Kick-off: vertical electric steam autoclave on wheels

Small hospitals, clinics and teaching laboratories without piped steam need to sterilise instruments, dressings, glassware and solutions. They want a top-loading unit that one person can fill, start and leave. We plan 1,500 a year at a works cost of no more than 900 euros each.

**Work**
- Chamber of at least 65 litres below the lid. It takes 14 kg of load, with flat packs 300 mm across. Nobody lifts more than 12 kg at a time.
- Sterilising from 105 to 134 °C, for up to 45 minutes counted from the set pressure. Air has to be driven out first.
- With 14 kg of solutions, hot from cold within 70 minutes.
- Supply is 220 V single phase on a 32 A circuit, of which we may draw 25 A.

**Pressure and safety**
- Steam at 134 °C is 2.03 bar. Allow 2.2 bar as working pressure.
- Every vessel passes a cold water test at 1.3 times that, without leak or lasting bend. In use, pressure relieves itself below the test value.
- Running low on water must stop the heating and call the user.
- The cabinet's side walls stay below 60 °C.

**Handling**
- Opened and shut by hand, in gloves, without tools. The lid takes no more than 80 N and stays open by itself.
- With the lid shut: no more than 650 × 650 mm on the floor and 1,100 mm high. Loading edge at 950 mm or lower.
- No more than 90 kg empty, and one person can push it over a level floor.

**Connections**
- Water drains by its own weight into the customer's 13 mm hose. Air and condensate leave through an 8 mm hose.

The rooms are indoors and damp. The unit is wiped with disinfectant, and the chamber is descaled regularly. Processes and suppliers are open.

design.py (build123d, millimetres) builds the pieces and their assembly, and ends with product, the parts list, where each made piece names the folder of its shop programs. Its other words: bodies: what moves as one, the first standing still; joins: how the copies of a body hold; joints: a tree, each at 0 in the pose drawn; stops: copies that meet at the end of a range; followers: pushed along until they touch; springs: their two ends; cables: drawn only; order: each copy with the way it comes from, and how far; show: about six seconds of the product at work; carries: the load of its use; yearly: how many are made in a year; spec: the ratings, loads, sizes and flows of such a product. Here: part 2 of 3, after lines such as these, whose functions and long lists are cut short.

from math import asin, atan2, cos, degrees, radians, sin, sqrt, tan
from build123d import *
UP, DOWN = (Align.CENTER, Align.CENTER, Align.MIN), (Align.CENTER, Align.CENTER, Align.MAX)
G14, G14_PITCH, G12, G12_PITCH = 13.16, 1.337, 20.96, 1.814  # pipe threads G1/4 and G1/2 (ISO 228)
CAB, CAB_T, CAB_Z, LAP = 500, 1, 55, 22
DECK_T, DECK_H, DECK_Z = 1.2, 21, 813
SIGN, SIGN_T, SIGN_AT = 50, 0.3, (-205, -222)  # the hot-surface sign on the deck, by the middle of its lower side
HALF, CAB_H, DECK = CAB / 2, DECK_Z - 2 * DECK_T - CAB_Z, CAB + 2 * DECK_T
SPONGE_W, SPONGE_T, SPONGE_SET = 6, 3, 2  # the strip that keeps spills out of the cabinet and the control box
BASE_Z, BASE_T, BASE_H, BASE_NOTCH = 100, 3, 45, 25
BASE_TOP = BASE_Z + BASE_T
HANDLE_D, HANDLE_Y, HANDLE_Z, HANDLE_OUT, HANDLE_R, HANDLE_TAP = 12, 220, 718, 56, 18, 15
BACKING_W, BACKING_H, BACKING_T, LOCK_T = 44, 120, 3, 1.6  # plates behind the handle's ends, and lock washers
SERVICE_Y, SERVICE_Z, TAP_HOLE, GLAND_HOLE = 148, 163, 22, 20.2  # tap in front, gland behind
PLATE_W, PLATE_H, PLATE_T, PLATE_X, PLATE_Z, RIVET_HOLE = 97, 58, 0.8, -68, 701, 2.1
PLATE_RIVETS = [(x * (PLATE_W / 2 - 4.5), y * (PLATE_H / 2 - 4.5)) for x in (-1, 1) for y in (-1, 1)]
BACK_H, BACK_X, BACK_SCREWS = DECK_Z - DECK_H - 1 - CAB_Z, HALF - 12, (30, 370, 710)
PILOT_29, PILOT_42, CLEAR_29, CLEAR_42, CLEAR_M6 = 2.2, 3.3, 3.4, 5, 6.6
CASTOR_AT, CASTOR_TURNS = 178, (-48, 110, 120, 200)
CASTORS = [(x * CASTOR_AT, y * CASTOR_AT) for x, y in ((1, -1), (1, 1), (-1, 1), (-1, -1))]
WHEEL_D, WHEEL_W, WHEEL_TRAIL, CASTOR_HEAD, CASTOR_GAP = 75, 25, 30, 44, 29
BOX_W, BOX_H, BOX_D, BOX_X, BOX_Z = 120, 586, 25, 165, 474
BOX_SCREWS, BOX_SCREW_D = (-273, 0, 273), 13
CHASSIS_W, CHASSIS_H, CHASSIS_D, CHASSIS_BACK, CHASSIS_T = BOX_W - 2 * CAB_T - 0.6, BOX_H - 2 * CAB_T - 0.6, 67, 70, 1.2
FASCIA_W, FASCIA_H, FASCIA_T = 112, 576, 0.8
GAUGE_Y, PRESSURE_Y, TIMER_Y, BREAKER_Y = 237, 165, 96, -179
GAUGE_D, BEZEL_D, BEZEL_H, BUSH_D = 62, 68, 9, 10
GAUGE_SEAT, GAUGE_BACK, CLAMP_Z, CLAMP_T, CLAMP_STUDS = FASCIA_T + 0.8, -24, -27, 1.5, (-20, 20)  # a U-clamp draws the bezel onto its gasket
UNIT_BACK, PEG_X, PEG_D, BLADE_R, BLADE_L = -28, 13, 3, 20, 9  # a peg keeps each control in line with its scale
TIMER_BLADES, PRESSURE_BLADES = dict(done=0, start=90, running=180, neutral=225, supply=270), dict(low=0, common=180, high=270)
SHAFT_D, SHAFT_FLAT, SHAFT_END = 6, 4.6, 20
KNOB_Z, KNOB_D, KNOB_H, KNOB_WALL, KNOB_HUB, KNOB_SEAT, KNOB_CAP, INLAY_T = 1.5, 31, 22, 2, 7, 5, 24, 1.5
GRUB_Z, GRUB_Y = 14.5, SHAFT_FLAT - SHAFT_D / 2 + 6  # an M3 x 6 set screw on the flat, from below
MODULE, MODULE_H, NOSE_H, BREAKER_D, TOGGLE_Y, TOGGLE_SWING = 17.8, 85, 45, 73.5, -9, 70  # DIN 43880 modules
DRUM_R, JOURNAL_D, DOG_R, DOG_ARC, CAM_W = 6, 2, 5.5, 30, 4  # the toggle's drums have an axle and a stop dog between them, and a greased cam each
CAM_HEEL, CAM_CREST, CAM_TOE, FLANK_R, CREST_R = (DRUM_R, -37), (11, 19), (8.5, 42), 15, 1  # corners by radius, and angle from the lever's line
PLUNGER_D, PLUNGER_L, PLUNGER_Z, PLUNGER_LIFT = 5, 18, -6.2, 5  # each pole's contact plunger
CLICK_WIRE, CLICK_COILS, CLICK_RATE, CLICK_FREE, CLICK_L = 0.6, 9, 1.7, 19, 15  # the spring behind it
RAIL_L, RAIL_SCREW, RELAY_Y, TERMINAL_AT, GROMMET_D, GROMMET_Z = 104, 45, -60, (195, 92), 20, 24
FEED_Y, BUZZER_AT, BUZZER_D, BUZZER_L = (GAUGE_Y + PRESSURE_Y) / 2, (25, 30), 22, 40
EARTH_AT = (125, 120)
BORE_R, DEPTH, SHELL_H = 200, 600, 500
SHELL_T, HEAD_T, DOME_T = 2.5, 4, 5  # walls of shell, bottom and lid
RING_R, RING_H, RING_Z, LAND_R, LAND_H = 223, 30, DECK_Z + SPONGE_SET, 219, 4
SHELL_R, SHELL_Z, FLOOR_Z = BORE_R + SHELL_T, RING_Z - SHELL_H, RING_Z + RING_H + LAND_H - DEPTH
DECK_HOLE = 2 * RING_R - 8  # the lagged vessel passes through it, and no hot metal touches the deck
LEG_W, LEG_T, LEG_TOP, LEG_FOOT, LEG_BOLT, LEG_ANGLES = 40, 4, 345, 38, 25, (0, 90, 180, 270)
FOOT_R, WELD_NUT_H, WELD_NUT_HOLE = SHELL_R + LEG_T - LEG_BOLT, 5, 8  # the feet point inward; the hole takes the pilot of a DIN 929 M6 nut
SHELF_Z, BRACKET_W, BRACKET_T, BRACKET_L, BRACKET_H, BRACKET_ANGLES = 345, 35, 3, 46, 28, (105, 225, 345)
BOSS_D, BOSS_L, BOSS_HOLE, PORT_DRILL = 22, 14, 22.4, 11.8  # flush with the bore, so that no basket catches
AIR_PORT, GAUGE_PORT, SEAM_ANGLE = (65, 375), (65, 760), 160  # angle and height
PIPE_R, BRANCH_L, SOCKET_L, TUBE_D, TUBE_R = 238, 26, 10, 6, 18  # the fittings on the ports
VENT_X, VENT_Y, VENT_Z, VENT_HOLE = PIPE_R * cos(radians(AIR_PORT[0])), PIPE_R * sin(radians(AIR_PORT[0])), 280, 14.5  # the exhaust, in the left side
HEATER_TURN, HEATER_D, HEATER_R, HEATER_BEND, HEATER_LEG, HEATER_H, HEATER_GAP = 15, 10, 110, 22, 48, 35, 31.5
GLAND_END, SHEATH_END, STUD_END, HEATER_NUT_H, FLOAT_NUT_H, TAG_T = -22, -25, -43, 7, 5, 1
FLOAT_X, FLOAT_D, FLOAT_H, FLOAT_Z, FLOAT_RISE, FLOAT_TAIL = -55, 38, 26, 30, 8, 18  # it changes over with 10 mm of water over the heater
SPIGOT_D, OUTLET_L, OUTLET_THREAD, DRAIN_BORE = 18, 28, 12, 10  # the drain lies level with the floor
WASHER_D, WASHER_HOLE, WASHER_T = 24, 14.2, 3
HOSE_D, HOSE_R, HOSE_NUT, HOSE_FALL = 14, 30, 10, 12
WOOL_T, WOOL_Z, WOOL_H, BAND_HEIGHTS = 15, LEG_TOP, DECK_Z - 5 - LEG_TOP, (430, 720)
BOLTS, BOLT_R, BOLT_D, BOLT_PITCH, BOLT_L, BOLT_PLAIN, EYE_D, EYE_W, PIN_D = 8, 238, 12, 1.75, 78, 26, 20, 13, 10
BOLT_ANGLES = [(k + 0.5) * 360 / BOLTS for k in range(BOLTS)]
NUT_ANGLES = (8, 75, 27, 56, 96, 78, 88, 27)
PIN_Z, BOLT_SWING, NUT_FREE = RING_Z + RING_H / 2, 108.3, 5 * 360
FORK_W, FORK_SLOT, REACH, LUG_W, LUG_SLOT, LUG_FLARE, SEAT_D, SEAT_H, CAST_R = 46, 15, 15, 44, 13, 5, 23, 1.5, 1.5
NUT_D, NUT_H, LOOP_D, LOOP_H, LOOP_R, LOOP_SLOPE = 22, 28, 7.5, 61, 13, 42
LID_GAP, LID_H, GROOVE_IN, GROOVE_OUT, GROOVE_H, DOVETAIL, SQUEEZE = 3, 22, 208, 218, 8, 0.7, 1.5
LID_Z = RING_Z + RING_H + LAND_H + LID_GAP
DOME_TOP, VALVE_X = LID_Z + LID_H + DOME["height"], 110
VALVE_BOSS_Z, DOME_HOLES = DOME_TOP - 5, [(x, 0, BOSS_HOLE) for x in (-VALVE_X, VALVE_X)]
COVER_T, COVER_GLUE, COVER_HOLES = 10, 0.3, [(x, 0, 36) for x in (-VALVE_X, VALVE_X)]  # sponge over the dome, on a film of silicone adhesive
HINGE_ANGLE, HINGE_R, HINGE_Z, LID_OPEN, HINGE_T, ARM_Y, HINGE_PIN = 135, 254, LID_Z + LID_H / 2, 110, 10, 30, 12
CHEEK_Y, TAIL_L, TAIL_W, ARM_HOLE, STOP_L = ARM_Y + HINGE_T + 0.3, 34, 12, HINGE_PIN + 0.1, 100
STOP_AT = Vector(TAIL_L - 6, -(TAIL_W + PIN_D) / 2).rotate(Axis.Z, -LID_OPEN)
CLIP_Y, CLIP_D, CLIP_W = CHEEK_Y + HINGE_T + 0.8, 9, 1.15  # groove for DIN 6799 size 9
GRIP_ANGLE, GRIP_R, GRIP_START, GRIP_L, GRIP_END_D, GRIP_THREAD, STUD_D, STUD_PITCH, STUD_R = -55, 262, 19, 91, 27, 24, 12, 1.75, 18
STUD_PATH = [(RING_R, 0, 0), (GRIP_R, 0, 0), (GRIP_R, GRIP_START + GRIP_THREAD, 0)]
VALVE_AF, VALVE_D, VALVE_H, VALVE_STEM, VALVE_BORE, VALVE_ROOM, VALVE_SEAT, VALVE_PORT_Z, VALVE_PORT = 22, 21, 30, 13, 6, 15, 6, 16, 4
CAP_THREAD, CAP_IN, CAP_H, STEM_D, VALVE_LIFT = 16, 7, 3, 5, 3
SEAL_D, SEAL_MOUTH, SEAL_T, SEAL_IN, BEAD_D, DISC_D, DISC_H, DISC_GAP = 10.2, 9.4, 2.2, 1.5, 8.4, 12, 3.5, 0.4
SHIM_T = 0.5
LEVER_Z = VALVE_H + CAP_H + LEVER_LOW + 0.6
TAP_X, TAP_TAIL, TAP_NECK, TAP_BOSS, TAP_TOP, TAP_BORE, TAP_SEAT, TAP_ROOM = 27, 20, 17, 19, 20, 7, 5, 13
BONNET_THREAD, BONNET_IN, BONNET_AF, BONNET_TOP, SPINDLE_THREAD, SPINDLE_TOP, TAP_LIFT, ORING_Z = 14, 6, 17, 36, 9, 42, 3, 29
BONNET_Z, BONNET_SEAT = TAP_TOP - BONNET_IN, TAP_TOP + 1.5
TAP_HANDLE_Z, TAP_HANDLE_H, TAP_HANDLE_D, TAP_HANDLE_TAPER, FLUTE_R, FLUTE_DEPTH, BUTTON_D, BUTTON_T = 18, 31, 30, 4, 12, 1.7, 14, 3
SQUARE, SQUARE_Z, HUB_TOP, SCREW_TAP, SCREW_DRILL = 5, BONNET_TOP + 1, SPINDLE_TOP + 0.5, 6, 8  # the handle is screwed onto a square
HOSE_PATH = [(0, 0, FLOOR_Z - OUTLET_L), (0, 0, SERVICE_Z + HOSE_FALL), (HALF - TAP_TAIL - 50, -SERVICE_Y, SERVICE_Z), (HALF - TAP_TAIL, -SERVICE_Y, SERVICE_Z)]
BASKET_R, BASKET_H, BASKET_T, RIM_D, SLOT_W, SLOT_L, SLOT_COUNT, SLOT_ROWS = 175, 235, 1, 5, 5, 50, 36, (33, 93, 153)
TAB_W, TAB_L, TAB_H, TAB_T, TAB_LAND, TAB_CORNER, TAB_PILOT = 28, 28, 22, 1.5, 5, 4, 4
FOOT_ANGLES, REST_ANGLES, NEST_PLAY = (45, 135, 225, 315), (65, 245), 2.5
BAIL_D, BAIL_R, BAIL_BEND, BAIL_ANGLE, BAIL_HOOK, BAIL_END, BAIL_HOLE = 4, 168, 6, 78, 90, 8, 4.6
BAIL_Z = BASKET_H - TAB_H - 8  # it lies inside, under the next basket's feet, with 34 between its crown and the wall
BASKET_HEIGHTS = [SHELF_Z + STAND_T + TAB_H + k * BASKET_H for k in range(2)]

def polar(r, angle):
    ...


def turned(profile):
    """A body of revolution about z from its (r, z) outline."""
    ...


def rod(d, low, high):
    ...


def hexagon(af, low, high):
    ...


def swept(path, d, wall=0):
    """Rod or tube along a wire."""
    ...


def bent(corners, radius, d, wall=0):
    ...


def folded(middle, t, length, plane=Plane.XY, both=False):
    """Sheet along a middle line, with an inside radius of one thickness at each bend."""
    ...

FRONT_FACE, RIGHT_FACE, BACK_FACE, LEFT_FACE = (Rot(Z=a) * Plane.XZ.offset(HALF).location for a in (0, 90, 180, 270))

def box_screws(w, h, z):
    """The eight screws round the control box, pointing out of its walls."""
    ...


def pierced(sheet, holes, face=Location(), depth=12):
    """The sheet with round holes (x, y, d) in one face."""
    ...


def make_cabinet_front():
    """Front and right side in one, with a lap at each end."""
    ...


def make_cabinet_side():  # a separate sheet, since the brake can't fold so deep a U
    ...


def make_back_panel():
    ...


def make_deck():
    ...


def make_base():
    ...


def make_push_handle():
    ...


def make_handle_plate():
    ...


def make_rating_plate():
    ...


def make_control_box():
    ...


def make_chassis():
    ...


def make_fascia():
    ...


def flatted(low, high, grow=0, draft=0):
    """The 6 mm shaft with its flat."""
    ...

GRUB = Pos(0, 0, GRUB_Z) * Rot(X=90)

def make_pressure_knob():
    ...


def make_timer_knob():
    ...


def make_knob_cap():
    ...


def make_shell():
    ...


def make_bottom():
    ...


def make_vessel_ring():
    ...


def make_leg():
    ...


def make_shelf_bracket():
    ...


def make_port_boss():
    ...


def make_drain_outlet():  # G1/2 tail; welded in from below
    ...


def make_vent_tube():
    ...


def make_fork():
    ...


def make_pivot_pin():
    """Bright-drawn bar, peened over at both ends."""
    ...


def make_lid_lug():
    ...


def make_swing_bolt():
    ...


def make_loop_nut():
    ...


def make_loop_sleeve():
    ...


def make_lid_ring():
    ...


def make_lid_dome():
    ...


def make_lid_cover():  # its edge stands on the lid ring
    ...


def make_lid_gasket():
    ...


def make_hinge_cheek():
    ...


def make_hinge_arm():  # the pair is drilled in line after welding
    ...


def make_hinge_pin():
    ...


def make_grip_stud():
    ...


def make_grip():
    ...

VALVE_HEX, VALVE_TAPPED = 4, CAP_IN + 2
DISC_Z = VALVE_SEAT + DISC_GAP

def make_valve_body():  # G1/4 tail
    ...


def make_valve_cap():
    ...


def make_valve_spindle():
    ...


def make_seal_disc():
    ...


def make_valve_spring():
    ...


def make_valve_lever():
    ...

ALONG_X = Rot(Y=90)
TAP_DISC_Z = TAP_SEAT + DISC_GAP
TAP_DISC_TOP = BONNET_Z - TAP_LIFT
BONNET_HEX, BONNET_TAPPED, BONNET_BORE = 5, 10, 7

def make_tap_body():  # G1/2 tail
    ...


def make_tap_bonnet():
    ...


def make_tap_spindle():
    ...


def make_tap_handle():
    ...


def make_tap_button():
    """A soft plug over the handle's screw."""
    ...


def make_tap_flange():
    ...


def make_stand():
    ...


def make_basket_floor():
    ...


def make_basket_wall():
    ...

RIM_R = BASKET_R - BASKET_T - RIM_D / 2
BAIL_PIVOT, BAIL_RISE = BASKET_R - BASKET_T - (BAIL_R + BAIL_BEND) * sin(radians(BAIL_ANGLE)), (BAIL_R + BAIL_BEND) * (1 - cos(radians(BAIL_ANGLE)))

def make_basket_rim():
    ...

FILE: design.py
def make_basket_tab():
    """Four under the floor are its feet, which lead it into the rim below; two in the wall are the bail's rests."""
    with BuildPart() as tab:
        add(folded([(TAB_L, -TAB_T / 2), (TAB_T / 2, -TAB_T / 2), (TAB_T / 2, -TAB_H)], TAB_T, TAB_W, Plane.YZ, both=True))
        chamfer(tab.edges().filter_by(Axis.Z).group_by(Axis.Y)[-1], TAB_CORNER)
        with BuildSketch(Plane.XZ):
            Polygon((-TAB_W / 2, -TAB_LAND), (-TAB_W / 2, -TAB_H), (0, -TAB_H), align=None)
        extrude(amount=TAB_T, both=True, mode=Mode.SUBTRACT)
        with Locations((0, TAB_L / 2)):
            Hole(TAB_PILOT / 2)
    return tab.part


def bail_path():
    """A bow between two pivots, which are hooked outside the wall."""
    with BuildLine() as path:
        pivot = PolarLine((0, BASKET_T - BASKET_R), BAIL_PIVOT, 90)
        hook = JernArc(pivot @ 0, (0, -1), BAIL_BEND, BAIL_HOOK)
        Line(hook @ 1, hook @ 1 + (hook % 1) * BAIL_END)
        knee = JernArc(pivot @ 1, (0, 1), BAIL_BEND, -BAIL_ANGLE)
        mirror(about=Plane.XZ)
        JernArc(knee @ 1, knee % 1, BAIL_R, 2 * BAIL_ANGLE)
    return path.wire()


def make_bail():
    return swept(bail_path(), BAIL_D)


# Bought parts

def stack(*steps, bore=0):
    """Rounds (d, low, high) and hexagons (-across flats, low, high) on one axis."""
    with BuildPart() as part:
        add([rod(d, low, high) if d > 0 else hexagon(-d, low, high) for d, low, high in steps])
        if bore:
            Cylinder(bore / 2, 400, mode=Mode.SUBTRACT)
    return part.part


def make_screw(d, length, head_d, head_h):
    with BuildPart() as screw:
        Cylinder(head_d / 2, head_h, align=UP)
        fillet(screw.edges().sort_by(Axis.Z)[-1], head_h / 2)
        with Locations((0, 0, head_h), Pos(0, 0, head_h) * Rot(Z=90)):
            Box(d, d / 5, head_h, mode=Mode.SUBTRACT)
        Cylinder(d / 2, length, align=DOWN)
    return screw.part


def make_dowel(d, length):
    with BuildPart() as pin:
        Cylinder(d / 2, length, align=UP)
        chamfer(pin.edges().filter_by(GeomType.CIRCLE), d / 10)
    return pin.part


def make_hot_sign():  # without its print
    with BuildPart() as sign:
        with BuildSketch() as face:
            Polygon((-SIGN / 2, 0), (SIGN / 2, 0), (0, SIGN * sqrt(3) / 2), align=None)
            fillet(face.vertices(), 3)
        extrude(amount=SIGN_T)
    return sign.part


def make_rivet():
    with BuildPart() as rivet:
        add(stack((3.5, 0, 1.2), (2, -PLATE_T - CAB_T, 0), (3.5, -PLATE_T - CAB_T - 1.2, -PLATE_T - CAB_T)))
        fillet([rivet.edges().sort_by(Axis.Z)[k] for k in (0, -1)], 1.1)
    return rivet.part


def make_e_clip():
    with BuildPart() as clip:
        add(stack((18.5, 0, 1.1), bore=CLIP_D))
        Box(10, 7.6, 4, align=(Align.MIN, Align.CENTER, Align.CENTER), mode=Mode.SUBTRACT)
    return clip.part


def make_bonnet_ring():
    with BuildPart() as ring:
        with BuildSketch():
            Circle(18 / 2)
            Circle(14.2 / 2, mode=Mode.SUBTRACT)
        extrude(amount=BONNET_SEAT - TAP_TOP)
        chamfer(ring.edges(), 0.1)
    return ring.part


def make_heater():
    centre = polar(HEATER_R - HEATER_BEND, HEATER_GAP)
    reach = centre - Vector(0, HEATER_LEG)
    heading = degrees(atan2(reach.Y, reach.X) - asin(HEATER_BEND / reach.length))
    up = Vector(0, 0, HEATER_H)
    start, joint = centre + polar(HEATER_BEND, heading - 90) + up, polar(HEATER_R, HEATER_GAP) + up
    with BuildLine() as path:
        FilletPolyline((0, HEATER_LEG, SHEATH_END), (0, HEATER_LEG, HEATER_H), start, radius=15)
        TangentArc(start, joint, tangent=polar(1, heading))
        mirror(about=Plane.XZ)
        ThreePointArc(joint, (-HEATER_R, 0, HEATER_H), (joint.X, -joint.Y, HEATER_H))
    with BuildPart() as heater:
        add(swept(path.wire(), HEATER_D))
        with Locations((0, HEATER_LEG), (0, -HEATER_LEG)):
            add(stack((8, SHEATH_END - 6, SHEATH_END), (4, STUD_END, SHEATH_END - 6)))
    return heater.part


def make_heater_glands():
    with BuildPart() as glands:
        with Locations((0, HEATER_LEG), (0, -HEATER_LEG)):
            add(stack((-15, WASHER_T + 2, WASHER_T + 6), (21, WASHER_T, WASHER_T + 2), (14, GLAND_END, WASHER_T), bore=HEATER_D))
    return glands.part


def make_float_stem():
    top = FLOAT_Z + FLOAT_H + FLOAT_RISE
    return stack((10, -FLOAT_TAIL, 2), (17, 2, 3.5), (-14, 3.5, 7), (8, 7, top + 4), (12, FLOAT_Z - 1, FLOAT_Z), (12, top, top + 1))


def make_float():
    with BuildPart() as body:
        add(rod(FLOAT_D, FLOAT_Z, FLOAT_Z + FLOAT_H))
        fillet(body.edges().filter_by(GeomType.CIRCLE), 9)
    return pierced(body.part, [(0, 0, 9)], depth=2 * (FLOAT_Z + FLOAT_H))


BRANCH_Z = PIPE_R - BORE_R - BOSS_L


def make_air_trap():
    """R1/4 male along z, and a compression end for 6 mm tube along x."""
    with BuildPart() as trap:
        add(stack((G14, -11, 0), (-17, 0, 6), (13, 6, BRANCH_Z), (26, BRANCH_Z - 13, BRANCH_Z + 13)))
        with Locations(Pos(0, 0, BRANCH_Z) * ALONG_X):
            add(stack((11, 0, BRANCH_L), (-14, BRANCH_L - 11, BRANCH_L)))
            add(stack((4, 0, BRANCH_L), (TUBE_D, BRANCH_L - SOCKET_L, BRANCH_L)), mode=Mode.SUBTRACT)
        add(rod(6, -11, BRANCH_Z + 3), mode=Mode.SUBTRACT)
    return trap.part


def make_sensing_tee():  # drawn with the flare nuts of both capillaries on, and without their fine bores
    with BuildPart() as tee:
        add(stack((G14, -11, 0), (-17, 0, 6), (13, 6, BRANCH_Z + 7)))
        with Locations(Pos(0, 0, BRANCH_Z) * Rot(X=90)):
            add(stack((11, -BRANCH_L, BRANCH_L), (-14, BRANCH_L - 13, BRANCH_L), (-14, -BRANCH_L, 13 - BRANCH_L)))
            Cylinder(2, 2 * BRANCH_L - 8, mode=Mode.SUBTRACT)
        add(rod(6, -11, BRANCH_Z + 3), mode=Mode.SUBTRACT)
    return tee.part


def make_vent_outlet():
    """A bulkhead elbow: a compression end inside the wall, and a hose tail along x outside."""
    with BuildPart() as outlet:
        add(stack((-12, -BRANCH_L, 11 - BRANCH_L), (10, -BRANCH_L, 0), (14, -11, 0), (-19, 0, 4), (12, 4, 16)))
        with Locations(Pos(0, 0, 10) * ALONG_X):
            add(turned([(0, 0), (4, 0), (4, 18), (4.6, 18), (4, 24), (4.6, 24), (3.8, 30), (0, 30)]))
            add(rod(4, 0, 30), mode=Mode.SUBTRACT)
        add(stack((TUBE_D, -BRANCH_L, SOCKET_L - BRANCH_L), (4.5, -BRANCH_L, 13)), mode=Mode.SUBTRACT)
    return outlet.part


HOSE_ENDS = [Pos(*HOSE_PATH[0]), Pos(*HOSE_PATH[-1]) * ALONG_X]


def make_drain_hose():  # without its corrugations, and in one with its swivel nuts and their seals
    with BuildPart() as hose:
        add(bent(HOSE_PATH, HOSE_R, HOSE_D, (HOSE_D - DRAIN_BORE) / 2))
        with Locations(*HOSE_ENDS):
            add(stack((-24, -4, HOSE_NUT), bore=DRAIN_BORE + 2))
            add(rod(G12, 0, HOSE_NUT), mode=Mode.SUBTRACT)
    return hose.part


def make_box_seal():
    with BuildPart() as seal:
        with BuildSketch():
            Rectangle(CHASSIS_W, CHASSIS_H)
            Rectangle(CHASSIS_W - 2 * SPONGE_W, CHASSIS_H - 2 * SPONGE_W, mode=Mode.SUBTRACT)
        extrude(amount=-SPONGE_T)
    return seal.part


def make_insulation():
    with BuildPart() as wool:
        add(turned([(SHELL_R, 0), (SHELL_R + WOOL_T, 0), (SHELL_R + WOOL_T, WOOL_H), (SHELL_R, WOOL_H)]))
        with Locations(*[Rot(Z=a) * Pos(SHELL_R, 0, z - WOOL_Z) * ALONG_X for a, z in (AIR_PORT, GAUGE_PORT)]):
            Cylinder(17, 3 * WOOL_T, mode=Mode.SUBTRACT)
    return wool.part


def make_band():
    r = SHELL_R + WOOL_T
    return turned([(r, 0), (r + 0.3, 0), (r + 0.3, 8), (r, 8)])


def make_gauge_case():
    with BuildPart() as case:
        add(stack((BEZEL_D, GAUGE_SEAT, BEZEL_H), (GAUGE_D, GAUGE_BACK, GAUGE_SEAT)))
        chamfer(case.edges().sort_by(Axis.Z)[-1], 3)
        add([*[Pos(x, 0) * rod(4, CLAMP_Z - 8, GAUGE_BACK) for x in CLAMP_STUDS], Pos(0, GAUGE_D / 4) * rod(6, CLAMP_Z - 5, GAUGE_BACK)])
        add([rod(GAUGE_D - 5, BEZEL_H - 2.5, BEZEL_H - 0.5), rod(GAUGE_D - 7, 2, BEZEL_H)], mode=Mode.SUBTRACT)
    return case.part


def make_gauge_clamp():
    side, back = BEZEL_D / 2 - 1, CLAMP_Z + CLAMP_T / 2
    clamp = folded([(-side, -CAB_T), (-side, back), (side, back), (side, -CAB_T)], CLAMP_T, 16, Plane.XZ, both=True)
    return pierced(clamp, [(x, 0, 4.5) for x in CLAMP_STUDS], Pos(0, 0, CLAMP_Z))


def make_gauge_dial():
    with BuildPart() as dial:
        with BuildSketch(Plane.XY.offset(2)):
            Circle(GAUGE_D / 2 - 3.5)
            with PolarLocations(GAUGE_D / 2 - 8, 21, -45, 270, endpoint=True):
                Rectangle(4, 0.7, mode=Mode.SUBTRACT)
        extrude(amount=0.5)
    return dial.part


def make_gauge_pointer():
    with BuildPart() as pointer:
        with BuildSketch(Plane.XY.offset(2.7)):
            Circle(3)
            Polygon((-14, -1.5), (22, -0.4), (22, 0.4), (-14, 1.5), align=None, rotation=225)
        extrude(amount=0.5)
    return pointer.part


def control_unit(blades, *steps):
    """A unit behind the panel, with an M10 x 0.75 bush and a peg through it and blade terminals at its back."""
    with BuildPart() as unit:
        add([stack((BUSH_D, -CAB_T, 7.5), *steps), Pos(PEG_X, 0) * rod(PEG_D, -CAB_T, -0.1)])
        add(stack((SHAFT_D + 0.1, -8, 8), (BUSH_D + 0.1, -8, -5.9)), mode=Mode.SUBTRACT)
        with Locations(*[Rot(Z=a) * Pos(BLADE_R, 0, UNIT_BACK) for a in blades.values()]):
            Box(0.8, 6.3, BLADE_L, align=DOWN)
    return unit.part


def make_pressure_switch():
    return control_unit(PRESSURE_BLADES, (48, UNIT_BACK, -CAB_T), (22, UNIT_BACK - 5, UNIT_BACK), (6, UNIT_BACK - BLADE_L, UNIT_BACK))


def make_timer():
    return control_unit(TIMER_BLADES, (54, UNIT_BACK, -CAB_T))


def make_mains_terminals():
    """The shut box with its two lugs."""
    with BuildPart() as box:
        with BuildSketch():
            RectangleRounded(76, 72, 6)
        extrude(amount=42)
        with BuildSketch():
            SlotCenterToCenter(2 * RAIL_SCREW, 14)
        extrude(amount=2)
    return pierced(box.part, [(x, 0, 4.5) for x in (-RAIL_SCREW, RAIL_SCREW)])


def make_control_shaft():
    with BuildPart() as shaft:
        add([stack((BUSH_D, -8, -6), (SHAFT_D, -6, 8)), flatted(8, SHAFT_END)])
    return shaft.part


def make_rail():  # top-hat rail 35 x 7.5, EN 60715
    with BuildPart() as rail:
        with BuildSketch(Plane.YZ):
            Polygon((0, 0), (13.5, 0), (13.5, 6.5), (17.5, 6.5), (17.5, 7.5), (12.5, 7.5), (12.5, 1), (0, 1), align=None)
            mirror(about=Plane.YZ)
        extrude(amount=RAIL_L / 2, both=True)
    return pierced(rail.part, [(x, 0, CLEAR_42) for x in (-RAIL_SCREW, RAIL_SCREW)])


def rail_module(width, depth, height=MODULE_H, shoulder=49.5):  # without its screw terminals
    """Its back stands 2 above the rail's foot, and its lips clip behind the flanges."""
    with BuildPart() as case:
        with Locations((0, 0, 2)):
            Box(width, height, shoulder, align=UP)
            Box(width, NOSE_H, depth, align=UP)
            Box(width, 34, 5.5, align=UP, mode=Mode.SUBTRACT)
        with Locations((0, 0, 6.5)):
            Box(width, 35, 1, align=UP, mode=Mode.SUBTRACT)
    return case.part


TOGGLE = Pos(0, TOGGLE_Y, BREAKER_D)


def sector(r, arc, width):
    """About the toggle's axle, pointing into the case."""
    with BuildPart() as body:
        with BuildSketch(Plane.XZ.rotated((-arc / 2, 0, 0))):
            Rectangle(width, r, align=(Align.CENTER, Align.MAX))
        revolve(axis=Axis.X, revolution_arc=arc)
    return body.part


def make_breaker():  # bought whole; its riveted shells are drawn as one, without the contacts and the trip
    with BuildPart() as case:
        add(rail_module(2 * MODULE, BREAKER_D))
        with Locations(TOGGLE), GridLocations(MODULE, 0, 2, 1):
            Box(11.2, 14, 12.2, mode=Mode.SUBTRACT)
            add([sector(CAM_CREST[0], 160, CAM_W + 0.4), rod(PLUNGER_D + 0.2, PLUNGER_Z - PLUNGER_L - CLICK_L, 0)], mode=Mode.SUBTRACT)
        with Locations(TOGGLE):
            Cylinder(JOURNAL_D / 2 + 0.05, 2 * MODULE - 2, rotation=(0, 90, 0), mode=Mode.SUBTRACT)
            add(sector(DOG_R + 0.3, DOG_ARC + TOGGLE_SWING, MODULE), mode=Mode.SUBTRACT)
    return case.part


def make_breaker_toggle():
    """Each cam drives its plunger in; past the crest the plunger throws the toggle onto its stop."""
    heel, crest, toe = (polar(r, angle - 90) for r, angle in (CAM_HEEL, CAM_CREST, CAM_TOE))
    with BuildPart() as toggle:
        with GridLocations(MODULE, 0, 2, 1):
            Cylinder(DRUM_R, 11, rotation=(0, 90, 0))
            Box(11, 5, 13, align=UP)
        with Locations((0, 0, 13)):
            Box(2 * MODULE - 2, 6, 5)
        Cylinder(JOURNAL_D / 2, 2 * MODULE - 2.4, rotation=(0, 90, 0))
        add(sector(DOG_R, DOG_ARC, MODULE))
        with BuildSketch(Plane.YZ.offset(-MODULE / 2), Plane.YZ.offset(MODULE / 2)) as cam:
            with BuildLine():
                RadiusArc(heel, crest, -FLANK_R)
                Polyline(crest, toe, (0, 0), heel)
            make_face()
            fillet(cam.vertices().sort_by_distance(crest)[0], CREST_R)
        extrude(amount=CAM_W / 2, both=True)
    return toggle.part


def make_breaker_plunger():
    with BuildPart() as plunger:
        with Locations((0, 0, -PLUNGER_D / 2)):
            Sphere(PLUNGER_D / 2)
            Cylinder(PLUNGER_D / 2, PLUNGER_L - PLUNGER_D / 2, align=DOWN)
    return plunger.part


def make_gland():
    with BuildPart() as gland:
        add(stack((20, -8, 0), (-25, 0, 6.5), (21, 6.5, 9), (-25, 9, 18), (24, 18, 27)))
        fillet(gland.edges().sort_by(Axis.Z)[-1], 4.5)
        Cylinder(6.5, 60, mode=Mode.SUBTRACT)
    return gland.part


def make_castor_head():
    return stack((12, 0, 25), (CASTOR_HEAD, -5, 0), (12, -8, -5), (17, -10, -8))


AXLE = Pos(WHEEL_TRAIL, 0, WHEEL_D / 2 - BASE_Z) * Rot(X=90)


def make_castor_fork():
    with BuildPart() as fork:
        with BuildSketch(Plane.XZ):
            Polygon((-15, -5.2), (15, -5.2), (WHEEL_TRAIL + 11, -64), (WHEEL_TRAIL + 4, -73), (WHEEL_TRAIL - 8, -71), align=None)
        extrude(amount=CASTOR_GAP / 2 + 2.5, both=True)
        with Locations((0, 0, -7.7)):
            Box(200, CASTOR_GAP, 100, align=DOWN, mode=Mode.SUBTRACT)
        add([rod(CASTOR_HEAD, -7.7, -5.2), AXLE * rod(8, -20, 20)])
        add(rod(12.2, -8, 0), mode=Mode.SUBTRACT)
    return fork.part


def make_castor_wheel():
    with BuildPart() as wheel:
        Cylinder(WHEEL_D / 2, WHEEL_W)
        fillet(wheel.edges().filter_by(GeomType.CIRCLE), 6)
        add([rod(54, 7, WHEEL_W), rod(54, -WHEEL_W, -7)], mode=Mode.SUBTRACT)
        Cylinder(9, CASTOR_GAP - 0.4)
        Hole(4.1)
    return wheel.part


# Places
WALL = Pos(0, 0, CAB_Z)
PANEL = Pos(BOX_X, -HALF - BOX_D, BOX_Z) * Rot(X=90)
CHASSIS = PANEL * Pos(0, 0, -CHASSIS_BACK) * Rot(X=180)
GAUGE, PRESSURE, TIMER = (PANEL * Pos(0, y) for y in (GAUGE_Y, PRESSURE_Y, TIMER_Y))
RAILS = [PANEL * Pos(0, y, CHASSIS_T - CHASSIS_BACK) for y in (BREAKER_Y, RELAY_Y)]
PLUNGERS = [RAILS[0] * TOGGLE * Pos(k * MODULE / 2, 0, PLUNGER_Z) for k in (-1, 1)]
FUSE, CUTOUT = (RAILS[0] * Pos(k * MODULE, 0) for k in (-1.5, 1.5))
CONTACTORS = [RAILS[1] * Pos(k * MODULE, 0) for k in (-1, 1)]  # the first regulates, the second guards
BUZZER, TERMINALS = PANEL * Pos(*BUZZER_AT, -CHASSIS_BACK), Pos(*TERMINAL_AT, BASE_TOP) * Rot(Z=90)
GROMMETS = [CHASSIS * Pos(0, CHASSIS_H / 2, -GROMMET_Z) * Rot(X=90), PANEL * Pos(0, FEED_Y, -CHASSIS_BACK)]
FLOOR = Pos(0, 0, FLOOR_Z) * Rot(Z=HEATER_TURN)
UNDER = FLOOR * Pos(0, 0, -HEAD_T) * Rot(X=180)
FLOAT, HEATER_TAG, FLOAT_TAG = FLOOR * Pos(FLOAT_X, 0), UNDER * Pos(0, -HEATER_LEG, HEATER_NUT_H), UNDER * Pos(FLOAT_X, 0, FLOAT_NUT_H)
FEET = [Rot(Z=a) * Pos(FOOT_R, 0, BASE_TOP) for a in LEG_ANGLES]
EARTHS = [Pos(*EARTH_AT, BASE_TOP), UNDER * Pos(-35, -35), PANEL * Pos(-35, 20, -CAB_T) * Rot(X=180), Pos(EARTH_AT[0], HALF, SERVICE_Z) * Rot(X=90)]
PORTS = [Rot(Z=a) * Pos(BORE_R + BOSS_L, 0, z) * ALONG_X for a, z in (AIR_PORT, GAUGE_PORT)]
EXHAUST = Pos(-HALF, VENT_Y, VENT_Z) * Rot(Z=180) * ALONG_X
PIVOTS = [Rot(Z=a) * Pos(BOLT_R, 0, PIN_Z) for a in BOLT_ANGLES]
NUTS = [Pos(polar(BOLT_R, a)) * Pos(0, 0, LID_Z + LID_H - SEAT_H) * Rot(Z=b) for a, b in zip(BOLT_ANGLES, NUT_ANGLES)]
HINGE = Rot(Z=HINGE_ANGLE) * Pos(HINGE_R, 0, HINGE_Z) * Rot(X=90)
STUD = Rot(Z=GRIP_ANGLE) * Pos(0, 0, HINGE_Z)
GRIP = STUD * Pos(GRIP_R, GRIP_START) * Rot(X=-90)
VALVES = [Pos(x, 0, VALVE_BOSS_Z + WASHER_T) * Rot(Z=a) for x, a in ((-VALVE_X, 65), (VALVE_X, 240))]
TAP = Pos(HALF, -SERVICE_Y, SERVICE_Z)
TAP_AXIS = TAP * Pos(TAP_X, 0)
GLAND = Pos(HALF, SERVICE_Y, SERVICE_Z) * ALONG_X
HANDLE_ENDS = [Pos(HALF - CAB_T - BACKING_T, y, HANDLE_Z) * Rot(Y=-90) for y in (-HANDLE_Y, HANDLE_Y)]
RATING = FRONT_FACE * Pos(PLATE_X, PLATE_Z)
SWIVELS = [Pos(x, y, BASE_Z) * Rot(Z=a) for (x, y), a in zip(CASTORS, CASTOR_TURNS)]
BASKETS = [Pos(0, 0, z) for z in BASKET_HEIGHTS]
BAILS = [place * Pos(0, 0, BAIL_Z) for place in BASKETS]
TABS = [*[Rot(Z=a) * Pos(NEST_PLAY + (TAB_W + RIM_D) / 2 - RIM_R, -TAB_L / 2) for a in FOOT_ANGLES],
        *[Rot(Z=a + 90) * Pos(0, -sqrt((BASKET_R - BASKET_T) ** 2 - TAB_W ** 2 / 4), BAIL_Z - BAIL_D / 2) for a in REST_ANGLES]]


def copies(piece, places):
    return [place * piece for place in places]


if __name__ == "__main__":
    assembly = Compound(children=[
        Pos(0, 0, BASE_TOP) * make_base(),  # Base-1
        WALL * make_cabinet_front(),  # Cabinet front-1
        WALL * make_cabinet_side(),  # Cabinet side-1
        WALL * BACK_FACE * make_back_panel(),  # Back panel-1
        Pos(0, 0, DECK_Z) * make_deck(),  # Deck-1
        Pos(0, 0, DECK_Z) * stack((DECK_HOLE + 2 * SPONGE_W, 0, SPONGE_T), bore=DECK_HOLE),  # Deck seal-1
        Pos(*SIGN_AT, DECK_Z) * make_hot_sign(),  # Hot sign-1
        Pos(HALF, 0, HANDLE_Z) * make_push_handle(),  # Push handle-1
        *copies(make_handle_plate(), [p * Pos(0, 0, -BACKING_T) for p in HANDLE_ENDS]),  # Handle plate
        *copies(stack((6, -16, 0), (-10, 0, 4)), [p * Pos(0, 0, LOCK_T) for p in HANDLE_ENDS]),  # Handle screw
        RATING * make_rating_plate(),  # Rating plate-1
        *copies(make_rivet(), [RATING * Pos(x, y, PLATE_T) for x, y in PLATE_RIVETS]),  # Plate rivet
        *copies(make_screw(4.2, 9.5, 8, 3.1), [WALL * BACK_FACE * Pos(x, z, CAB_T) for x in (-BACK_X, BACK_X) for z in BACK_SCREWS]),  # Back screw
        *copies(make_castor_head(), SWIVELS),  # Castor head
        *copies(make_castor_fork(), SWIVELS),  # Castor fork
        *copies(make_castor_wheel(), [p * AXLE for p in SWIVELS]),  # Castor wheel
        *copies(stack((-18, 0, 10.8), (16, 10.8, 14.4), bore=12), [p * Pos(0, 0, BASE_T) for p in SWIVELS]),  # Castor nut
        GLAND * make_gland(),  # Cable gland-1
        GLAND * stack((-26, -CAB_T - 6, -CAB_T), bore=20),  # Gland nut-1
        CHASSIS * make_chassis(),  # Chassis-1
        *copies(stack((25, -2, 0), (GROMMET_D, 0, 1.5), (25, 1.5, 3.5), bore=15), GROMMETS),  # Grommet
        PANEL * make_control_box(),  # Control box-1
        PANEL * Pos(0, 0, -CAB_T) * make_box_seal(),  # Box seal-1
        PANEL * make_fascia(),  # Fascia-1
        *copies(make_screw(2.9, 6.5, 5.5, 2.4), [PANEL * p for p in box_screws(BOX_W, BOX_H, -BOX_SCREW_D)]),  # Box screw
        GAUGE * make_gauge_case(),  # Gauge case-1
        GAUGE * make_gauge_dial(),  # Gauge dial-1
        GAUGE * make_gauge_pointer(),  # Gauge pointer-1
        GAUGE * rod(GAUGE_D - 5, BEZEL_H - 2.5, BEZEL_H - 0.5),  # Gauge window-1
        GAUGE * stack((BEZEL_D - 0.5, FASCIA_T, FASCIA_T + 1), bore=GAUGE_D),  # Gauge gasket-1
        GAUGE * make_gauge_clamp(),  # Gauge clamp-1
        *copies(stack((-7, 0, 3.2), (6.6, 3.2, 5), bore=4), [GAUGE * Pos(x, 0, CLAMP_Z) * Rot(X=180) for x in CLAMP_STUDS]),  # Gauge nut
        PRESSURE * make_pressure_switch(),  # Pressure switch-1
        PRESSURE * make_control_shaft(),  # Pressure shaft-1
        TIMER * make_timer(),  # Timer-1
        TIMER * make_control_shaft(),  # Timer shaft-1
        *copies(stack((-16, 0, 5), bore=BUSH_D), [p * Pos(0, 0, FASCIA_T) for p in (PRESSURE, TIMER)]),  # Bush nut
        PRESSURE * Pos(0, 0, KNOB_Z) * make_pressure_knob(),  # Pressure knob-1
        PRESSURE * Pos(0, 0, KNOB_Z + KNOB_H - INLAY_T) * make_knob_cap(),  # Knob cap-1
        TIMER * Pos(0, 0, KNOB_Z) * make_timer_knob(),  # Timer knob-1
        *copies(stack((3, -6, 0)), [p * Pos(0, 0, KNOB_Z) * GRUB * Pos(0, 0, GRUB_Y) for p in (PRESSURE, TIMER)]),  # Knob screw
        *copies(make_rail(), RAILS),  # Rail
        *copies(make_screw(4.2, 9.5, 8, 3.1), [p * Pos(x, 0, 1) for p in RAILS for x in (-RAIL_SCREW, RAIL_SCREW)]),  # Rail screw
        *copies(make_screw(4, 12, 8, 3.1), [TERMINALS * Pos(x, 0, 2) for x in (-RAIL_SCREW, RAIL_SCREW)]),  # Terminal screw
        *copies(stack((-7, 0, 3.2), (6.6, 3.2, 5), bore=4), [TERMINALS * Pos(x, 0, -BASE_T) * Rot(X=180) for x in (-RAIL_SCREW, RAIL_SCREW)]),  # Terminal nut
        RAILS[0] * make_breaker(),  # Breaker-1
        RAILS[0] * TOGGLE * Rot(X=TOGGLE_SWING / 2) * make_breaker_toggle(),  # Breaker toggle-1
        *copies(make_breaker_plunger(), PLUNGERS),  # Breaker plunger
        *copies(stack((PLUNGER_D, 0, CLICK_L), bore=PLUNGER_D - 2 * CLICK_WIRE), [p * Pos(0, 0, -PLUNGER_L - CLICK_L) for p in PLUNGERS]),  # Breaker spring
        *copies(rail_module(2 * MODULE, 63.5), CONTACTORS),  # Contactor
        FUSE * rail_module(MODULE, 63.5),  # Fuse holder-1
        CUTOUT * rail_module(MODULE, 63.5),  # Overheat cut-out-1
        BUZZER * stack((30, -14, 0), (BUZZER_D, 0, 14), (20, 14, BUZZER_L)),  # Buzzer-1
        BUZZER * stack((-27, CHASSIS_T, CHASSIS_T + 7), bore=BUZZER_D),  # Buzzer nut-1
        TERMINALS * make_mains_terminals(),  # Mains terminals-1
        *copies(stack((6.5, 0, 0.8), (5, 0.8, 12)), EARTHS),  # Earth stud
        *copies(stack((10, 0, 1), bore=5.3), [p * Pos(0, 0, 0.8) for p in EARTHS]),  # Earth lug
        *copies(stack((11.8, 0, 1), (-8, 1, 5), bore=5), [p * Pos(0, 0, 1.8) for p in EARTHS]),  # Earth nut
        Pos(0, 0, SHELL_Z) * make_shell(),  # Shell-1
        FLOOR * Pos(0, 0, -HEAD_T) * make_bottom(),  # Bottom-1
        Pos(0, 0, RING_Z) * make_vessel_ring(),  # Vessel ring-1
        *copies(make_leg(), [p * Pos(LEG_BOLT, 0) * Rot(Z=180) for p in FEET]),  # Leg
        *copies(stack((11.8, 0, LOCK_T), bore=6.1), HANDLE_ENDS + [p * Pos(0, 0, -BASE_T) * Rot(X=180) for p in FEET]),  # Lock washer
        *copies(stack((6, -16, 0), (-10, 0, 4)), [p * Pos(0, 0, -BASE_T - LOCK_T) * Rot(X=180) for p in FEET]),  # Leg screw
        *copies(make_shelf_bracket(), [Rot(Z=a) * Pos(sqrt(BORE_R ** 2 - BRACKET_W ** 2 / 4), 0, SHELF_Z) for a in BRACKET_ANGLES]),  # Shelf bracket
        *copies(make_port_boss(), PORTS + [p * Pos(0, 0, -WASHER_T) for p in VALVES]),  # Port boss
        *copies(stack((-11, 0, WELD_NUT_H), (WELD_NUT_HOLE - 0.1, -0.75, 0), bore=6), [p * Pos(0, 0, LEG_T) for p in FEET]),  # Weld nut
        FLOAT * make_float_stem(),  # Float switch-1
        FLOAT * make_float(),  # Float-1
        FLOAT * stack((17, 0, 2), bore=10.2),  # Float washer-1
        *copies(stack((-16, 0, FLOAT_NUT_H), bore=10), [UNDER * Pos(FLOAT_X, 0), FLOAT_TAG * Pos(0, 0, TAG_T)]),  # Float nut
        FLOAT_TAG * stack((18, 0, TAG_T), bore=10.5),  # Float earth lug-1
        FLOOR * make_heater(),  # Heater-1
        FLOOR * make_heater_glands(),  # Heater glands-1
        *copies(stack((-21, 0, HEATER_NUT_H), bore=14), [*[UNDER * Pos(0, y) for y in (-HEATER_LEG, HEATER_LEG)], HEATER_TAG * Pos(0, 0, TAG_T)]),  # Heater nut
        HEATER_TAG * stack((24, 0, TAG_T), bore=14.5),  # Heater earth lug-1
        *copies(stack((WASHER_D, 0, WASHER_T), bore=WASHER_HOLE), [FLOOR * Pos(0, y) for y in (-HEATER_LEG, HEATER_LEG)] + [p * Pos(0, 0, -WASHER_T) for p in VALVES]),  # Sealing washer
        FLOOR * make_drain_outlet(),  # Drain outlet-1
        make_drain_hose(),  # Drain hose-1
        PORTS[0] * make_air_trap(),  # Air trap-1
        PORTS[1] * make_sensing_tee(),  # Sensing tee-1
        make_vent_tube(),  # Vent tube-1
        EXHAUST * make_vent_outlet(),  # Vent outlet-1
        EXHAUST * Pos(0, 0, -CAB_T) * Rot(X=180) * stack((-21, 0, 7), bore=14),  # Vent nut-1
        Pos(0, 0, WOOL_Z) * make_insulation(),  # Insulation-1
        *copies(make_band(), [Pos(0, 0, z) for z in BAND_HEIGHTS]),  # Band
        *copies(make_fork(), PIVOTS),  # Fork
        *copies(make_pivot_pin(), [p * Rot(X=90) for p in PIVOTS]),  # Pivot pin
        *copies(make_swing_bolt(), PIVOTS),  # Swing bolt
        *copies(make_loop_nut(), NUTS),  # Loop nut
        *copies(make_loop_sleeve(), NUTS),  # Loop sleeve
        *copies(make_hinge_cheek(), [HINGE * Pos(0, 0, z) for z in (CHEEK_Y, -CHEEK_Y - HINGE_T)]),  # Hinge cheek
        HINGE * Pos(STOP_AT) * Pos(0, 0, -STOP_L / 2) * make_dowel(PIN_D, STOP_L),  # Stop pin-1
        HINGE * make_hinge_pin(),  # Hinge pin-1
        *copies(make_e_clip(), [HINGE * Rot(X=a) * Pos(0, 0, CLIP_Y) * Rot(Z=180) for a in (0, 180)]),  # Hinge clip
        Pos(0, 0, LID_Z) * make_lid_ring(),  # Lid ring-1
        Pos(0, 0, DOME_TOP) * Rot(X=180) * make_lid_dome(),  # Lid dome-1
        Pos(0, 0, DOME_TOP + COVER_T) * Rot(X=180) * make_lid_cover(),  # Lid cover-1
        Pos(0, 0, LID_Z) * make_lid_gasket(),  # Lid gasket-1
        *copies(make_lid_lug(), [Rot(Z=a) * Pos(BOLT_R, 0, LID_Z) for a in BOLT_ANGLES]),  # Lid lug
        *copies(make_hinge_arm(), [HINGE * Pos(0, 0, z) for z in (ARM_Y, -ARM_Y - HINGE_T)]),  # Hinge arm
        STUD * make_grip_stud(),  # Grip stud-1
        GRIP * make_grip(),  # Grip-1
        *copies(make_valve_body(), VALVES),  # Valve body
        *copies(make_valve_cap(), [p * Pos(0, 0, VALVE_H) for p in VALVES]),  # Valve cap

        *copies(make_valve_spindle(), VALVES),  # Valve spindle
        *copies(stack((13, 0, SHIM_T), bore=7), [p * Pos(0, 0, DISC_Z + DISC_H) for p in VALVES]),  # Valve shim
        *copies(make_valve_spring(), [p * Pos(0, 0, DISC_Z + DISC_H + SHIM_T) for p in VALVES]),  # Valve spring
        *copies(make_valve_lever(), [p * Pos(0, 0, LEVER_Z) for p in VALVES]),  # Valve lever
        *copies(stack((2, 0, 8), bore=1.2), [p * Pos(0, 4, LEVER_Z) * Rot(X=90) for p in VALVES]),  # Lever pin
        *copies(make_seal_disc(), [p * Pos(0, 0, z + SEAL_IN - SEAL_T) for p, z in zip([*VALVES, TAP_AXIS], (DISC_Z, DISC_Z, TAP_DISC_Z))]),  # Seal disc
        TAP * make_tap_body(),  # Tap body-1
        TAP * ALONG_X * make_tap_flange(),  # Tap flange-1
        TAP * Pos(-CAB_T, 0) * Rot(Y=-90) * stack((38, 0, 2), (-25, 2, 7), bore=G12),  # Tap backnut-1
        TAP_AXIS * make_tap_bonnet(),  # Tap bonnet-1
        TAP_AXIS * Pos(0, 0, TAP_TOP) * make_bonnet_ring(),  # Bonnet ring-1
        TAP_AXIS * make_tap_spindle(),  # Tap spindle-1
        TAP_AXIS * Pos(0, 0, ORING_Z) * Torus(3, 0.75),  # Tap O-ring-1
        TAP_AXIS * Pos(0, 0, TAP_HANDLE_Z) * make_tap_handle(),  # Tap handle-1
        TAP_AXIS * Pos(0, 0, HUB_TOP) * stack((9, 0, 0.8), bore=3.2),  # Tap washer-1
        TAP_AXIS * Pos(0, 0, HUB_TOP + 0.8) * make_screw(3, 6, 5.6, 2.4),  # Tap screw-1
        TAP_AXIS * Pos(0, 0, TAP_HANDLE_Z + TAP_HANDLE_H - BUTTON_T) * make_tap_button(),  # Tap button-1
        Pos(0, 0, SHELF_Z) * make_stand(),  # Stand-1
        *copies(make_basket_wall(), BASKETS),  # Basket wall
        *copies(make_basket_floor(), BASKETS),  # Basket floor
        *copies(make_basket_rim(), [p * Pos(0, 0, BASKET_H - RIM_D / 2) for p in BASKETS]),  # Basket rim
        *copies(make_basket_tab(), [p * tab for p in BASKETS for tab in TABS]),  # Basket tab
        *copies(make_bail(), BAILS),  # Bail
    ])


STEEL, BRASS, EACH = "stainless steel 304", "brass C360", range(1, BOLTS + 1)


def made(material, finish, *names, **more):
    return {name: {"folder": name.lower().replace(" ", "_"), "material": material, "finish": finish, **more} for name in names}


def bought(name, material, finish, grams=None, **more):
    return {"bought": name, "material": material, "finish": finish, **({"grams": grams} if grams else {}), **more}


def standard(name):
    return bought(name, STEEL, "stainless steel")


def thread(male, d, pitch, start, end):
    """Start and end are points, or heights on the z axis."""
    start, end = ((0, 0, p) if isinstance(p, (int, float)) else tuple(p) for p in (start, end))
    return {"male": male, "d": d, "pitch": pitch, "from": start, "to": end}


def at(place, x=0, y=0, z=0):
    return tuple((place * Pos(x, y, z)).position)


def way(place, x=0, y=0, z=0):
    return tuple(Vector(at(place, x, y, z)) - place.position)


def some(name, count, first=1):
    return [f"{name}-{k}" for k in range(first, first + count)]


def put(names, side=None, travel=40):
    return {"put": [names] if isinstance(names, str) else names, **({"from": side, "travel": travel} if side else {})}


def by_back(names, *moves):
    """Through the cabinet's open back."""
    return {**put(names), "path": [*moves, (0, CAB, 0)]}


def group(name, steps, side, travel):
    return [{"group": name, "steps": steps}, put("@" + name, side, travel)]


def hinge(name, on, moves, point, axis, span=None, **more):
    return {"name": name, "type": "hinge", "on": on, "moves": moves, "at": point, "axis": axis, **({"range": span} if span else {}), **more}


def wire(finish, d, *points):
    return {"d": d, "finish": finish + " rubber", "through": [["frame", point, heading] for point, heading in points]}


ABOVE, BELOW, FRONT, BEHIND, RIGHT, LEFT = (0, 0, 1), (0, 0, -1), (0, -1, 0), (0, 1, 0), (1, 0, 0), (-1, 0, 0)
CASTOR = "black rubber stem castor, wheel 75, stem M12, 60 kg"
BREAKER = ("two-pole miniature circuit breaker with toggle, 32 A 230 V, in each pole a compression spring "
           f"{CLICK_WIRE} x {PLUNGER_D} x {CLICK_FREE}, free length {CLICK_FREE}, {CLICK_COILS} active coils, {CLICK_RATE} N/mm")
HEATER = "tubular immersion heating element 220 V 4500 W, water, loop 230, M14, with a type K thermocouple inside its sheath"
GAUGE_UNIT = "panel steam gauge 63 with bezel, 0 to 4 bar and 100 to 150 C, brazed capillary 1 m with flare nut"
PRESSURE_UNIT = "adjustable steam pressure switch 0.2 to 2.2 bar, changeover 250 V 5 A, brazed capillary 1 m with flare nut"
TIMER_UNIT = "electronic on-delay timer 60 min, 220 V, latching start input, changeover 250 V 5 A"
FLOAT_UNIT = "stainless float level switch M10, float 38 x 26, changeover 250 V 0.5 A, 150 C, 10 bar"
BUSH = thread(True, BUSH_D, 0.75, 0, 7.5)

# Taper threads are sealed with PTFE tape, the fibre washers are tightened to 15 N m (M10: 10), the valve caps and the grip are set with threadlocker, and the swing bolts run in anti-seize paste
pieces = {
    **made(STEEL, "stainless steel", "Base", "Leg", "Handle plate", "Cabinet front", "Cabinet side", "Back panel", "Deck", "Chassis", "Control box", "Shell", "Bottom", "Shelf bracket",
           "Hinge cheek", "Hinge arm", "Hinge pin", "Stand", "Basket wall", "Basket floor", "Basket rim", "Basket tab", "Valve lever"),
    **made(STEEL, "chrome", "Vessel ring", "Fork", "Lid ring", "Lid dome", "Lid lug"),
    **made(STEEL, "stainless steel", "Pivot pin", set=True),
    **made("stainless spring steel 301", "stainless steel", "Bail", flexible=True),
    **made("stainless spring steel 301", "stainless steel", "Valve spring"),
    **made(STEEL, "chrome", "Push handle", threads=[thread(False, 6, 1, (0, y, 0), (HANDLE_TAP, y, 0)) for y in (-HANDLE_Y, HANDLE_Y)]),
    **made(STEEL, "stainless steel", "Port boss", threads=[thread(False, G14, G14_PITCH, 0, -BOSS_L)]),
    **made(STEEL, "stainless steel", "Drain outlet", threads=[thread(True, G12, G12_PITCH, -OUTLET_L, OUTLET_THREAD - OUTLET_L)]),
    **made(STEEL, "chrome", "Swing bolt", threads=[thread(True, BOLT_D, BOLT_PITCH, BOLT_L, BOLT_PLAIN)]),
    **made(STEEL, "chrome", "Loop nut", threads=[thread(False, BOLT_D, BOLT_PITCH, 0, NUT_H)]),
    **made(STEEL, "chrome", "Grip stud", threads=[thread(True, STUD_D, STUD_PITCH, STUD_PATH[-1], (GRIP_R, GRIP_START, 0))]),
    **made("bakelite", "black plastic", "Grip", threads=[thread(False, STUD_D, STUD_PITCH, 0, GRIP_THREAD)]),
    **made("aluminium 5052-H32", "black paint", "Rating plate"),
    **made("PC", "#f5cd1e plastic", "Fascia"),
    **made("ABS", "white plastic", "Pressure knob", "Timer knob", threads=[thread(False, 3, 0.5, at(GRUB, z=GRUB_Y), at(GRUB, z=GRUB_Y - 6))]),
    **made("ABS", "#14147a plastic", "Knob cap"),
    **made("copper", "copper", "Vent tube"),
    **made("silicone", "white rubber", "Lid gasket", "Seal disc"),
    **made(BRASS, "chrome", "Valve body", threads=[thread(True, G14, G14_PITCH, -VALVE_STEM, -2.5), thread(False, CAP_THREAD, 1, VALVE_H, VALVE_H - VALVE_TAPPED)]),
    **made(BRASS, "chrome", "Valve cap", threads=[thread(True, CAP_THREAD, 1, -CAP_IN, -1.5)]),
    **made(BRASS, "brass", "Valve spindle"),
    **made("brass CC754S", "chrome", "Tap body", threads=[thread(True, G12, G12_PITCH, (-TAP_TAIL, 0, 0), (0, 0, 0)), thread(False, BONNET_THREAD, 1, (TAP_X, 0, TAP_TOP), (TAP_X, 0, BONNET_Z))]),
    **made(BRASS, "brass", "Tap bonnet", threads=[thread(True, BONNET_THREAD, 1, BONNET_Z, TAP_TOP - 1.5), thread(False, SPINDLE_THREAD, 1, BONNET_Z, BONNET_Z + BONNET_TAPPED)]),
    **made(BRASS, "brass", "Tap spindle", threads=[thread(True, SPINDLE_THREAD, 1, TAP_TOP, TAP_DISC_TOP + 2), thread(False, 3, 0.5, SPINDLE_TOP, SPINDLE_TOP - SCREW_TAP)]),
    **made(BRASS, "chrome", "Tap flange"),
    **made("brass CC754S", "chrome", "Tap handle"),
    **made("silicone", "#b01c2c rubber", "Tap button"),
    "Lock washer": standard("spring lock washer M6, DIN 127 B, 6.1 x 11.8 x 1.6"), "Handle screw": standard("ISO4017 M6x16"), "Leg screw": standard("ISO4017 M6x16"),
    "Back screw": standard("TAPPING 4.2x9.5"), "Rail screw": standard("TAPPING 4.2x9.5"), "Box screw": standard("TAPPING 2.9x6.5"),
    "Stop pin": standard("ISO2338 10x100"), "Lever pin": standard("slotted spring pin ISO 8752 2 x 8"), "Hinge clip": standard("DIN6799 9"),
    "Valve shim": standard("shim ring 7 x 13 x 0.5, DIN 988"), "Bonnet ring": bought("flat sealing ring DIN 7603 14 x 18 x 1.5, copper, for M14", "copper, annealed", "copper", 1.28),
    "Heater nut": standard("ISO4035 M14x1.5"), "Vent nut": standard("ISO4035 M14x1.5"), "Terminal screw": standard("ISO7045 M4x12"),
    "Terminal nut": standard("ISO10511 M4"), "Gauge nut": standard("ISO10511 M4"), "Float nut": standard("ISO4035 M10"), "Knob screw": standard("ISO4026 M3x6"),
    "Tap screw": standard("ISO7045 M3x6"), "Tap washer": standard("large washer ISO 7093 M3, 3.2 x 9 x 0.8"),
    "Tap backnut": bought("flanged backnut G1/2, brass", "brass", "brass", 21, threads=[thread(False, G12, G12_PITCH, 0, 7)]),
    "Drain hose": bought("corrugated stainless steam hose DN10 x 320, G1/2 swivel nuts with fibre seals, 10 bar", "stainless steel 316", "stainless steel", 110,
                         threads=[thread(False, G12, G12_PITCH, at(p, z=HOSE_NUT), at(p)) for p in HOSE_ENDS]),
    "Sealing washer": bought("hard aramid fibre washer for steam, 14 x 24 x 3", "aramid fibre", "#b01c2c plastic", 1.6),
    "Deck seal": bought("self-adhesive silicone sponge strip 6 x 3, 1395 long", "silicone foam", "black rubber", 10),
    "Box seal": bought("self-adhesive silicone sponge strip 6 x 3, 1380 long", "silicone foam", "black rubber", 10),
    "Lid cover": bought("closed-cell silicone sponge sheet 10 mm, 200 C, cut round with two holes", "silicone foam", "#9aa5a0 rubber", 390),
    "Loop sleeve": bought("self-fusing silicone tape, 260 C, wound 2 mm thick", "silicone", "black rubber", 8),
    "Hot sign": bought("self-adhesive hot-surface sign ISO 7010 W017, side 50", "PC", "#f5cd1e plastic", 0.4),
    "Plate rivet": bought("RIVET 2x1.8", "aluminium", "aluminium"), "Castor nut": {"bought": "ISO7040 M12"}, "Bush nut": {"bought": "ISO4035 M10x0.75"},
    "Tap O-ring": bought("ORING 4.5x1.5", "rubber EPDM", "black rubber"),
    "Castor head": bought(CASTOR, "zinc steel", "zinc steel", 69, threads=[thread(True, 12, 1.75, 0, 25)]),
    "Castor fork": bought(CASTOR, "zinc steel", "zinc steel", 118), "Castor wheel": bought(CASTOR, "rubber", "black rubber", 101),
    "Cable gland": bought("cable gland M20 x 1.5, cable 7 to 13 mm, nylon, IP68", "PA6", "#9aa5a0 plastic", 13, threads=[thread(True, 20, 1.5, 0, -8)]),
    "Gland nut": bought("locknut M20 x 1.5, nylon", "PA6", "#9aa5a0 plastic", 2, threads=[thread(False, 20, 1.5, -CAB_T, -CAB_T - 6)]),
    "Grommet": bought("rubber grommet for a 20 mm hole, 20 x 15, 1.5 mm panel", "rubber", "black rubber", 2, flexible=True),
    "Gauge case": bought(GAUGE_UNIT, STEEL, "chrome", 160, threads=[thread(True, 4, 0.7, (x, 0, GAUGE_BACK), (x, 0, CLAMP_Z - 8)) for x in CLAMP_STUDS]),
    "Gauge clamp": bought("U-clamp for a 63 panel gauge", "zinc steel", "zinc steel", 21), "Gauge gasket": bought("flat gasket 62 x 67.5 x 1", "rubber EPDM", "black rubber", 0.7),
    "Gauge dial": bought(GAUGE_UNIT, "aluminium", "black paint", 4), "Gauge pointer": bought(GAUGE_UNIT, "aluminium", "white paint", 0.4),
    "Gauge window": bought(GAUGE_UNIT, "PC", "clear", 6),
    "Pressure switch": bought(PRESSURE_UNIT, STEEL, "zinc steel", 170, threads=[BUSH]),
    "Pressure shaft": bought(PRESSURE_UNIT, "zinc steel", "zinc steel", 6),
    "Timer": bought(TIMER_UNIT, "bakelite", "black plastic", 90, threads=[BUSH]), "Timer shaft": bought(TIMER_UNIT, "zinc steel", "zinc steel", 6),
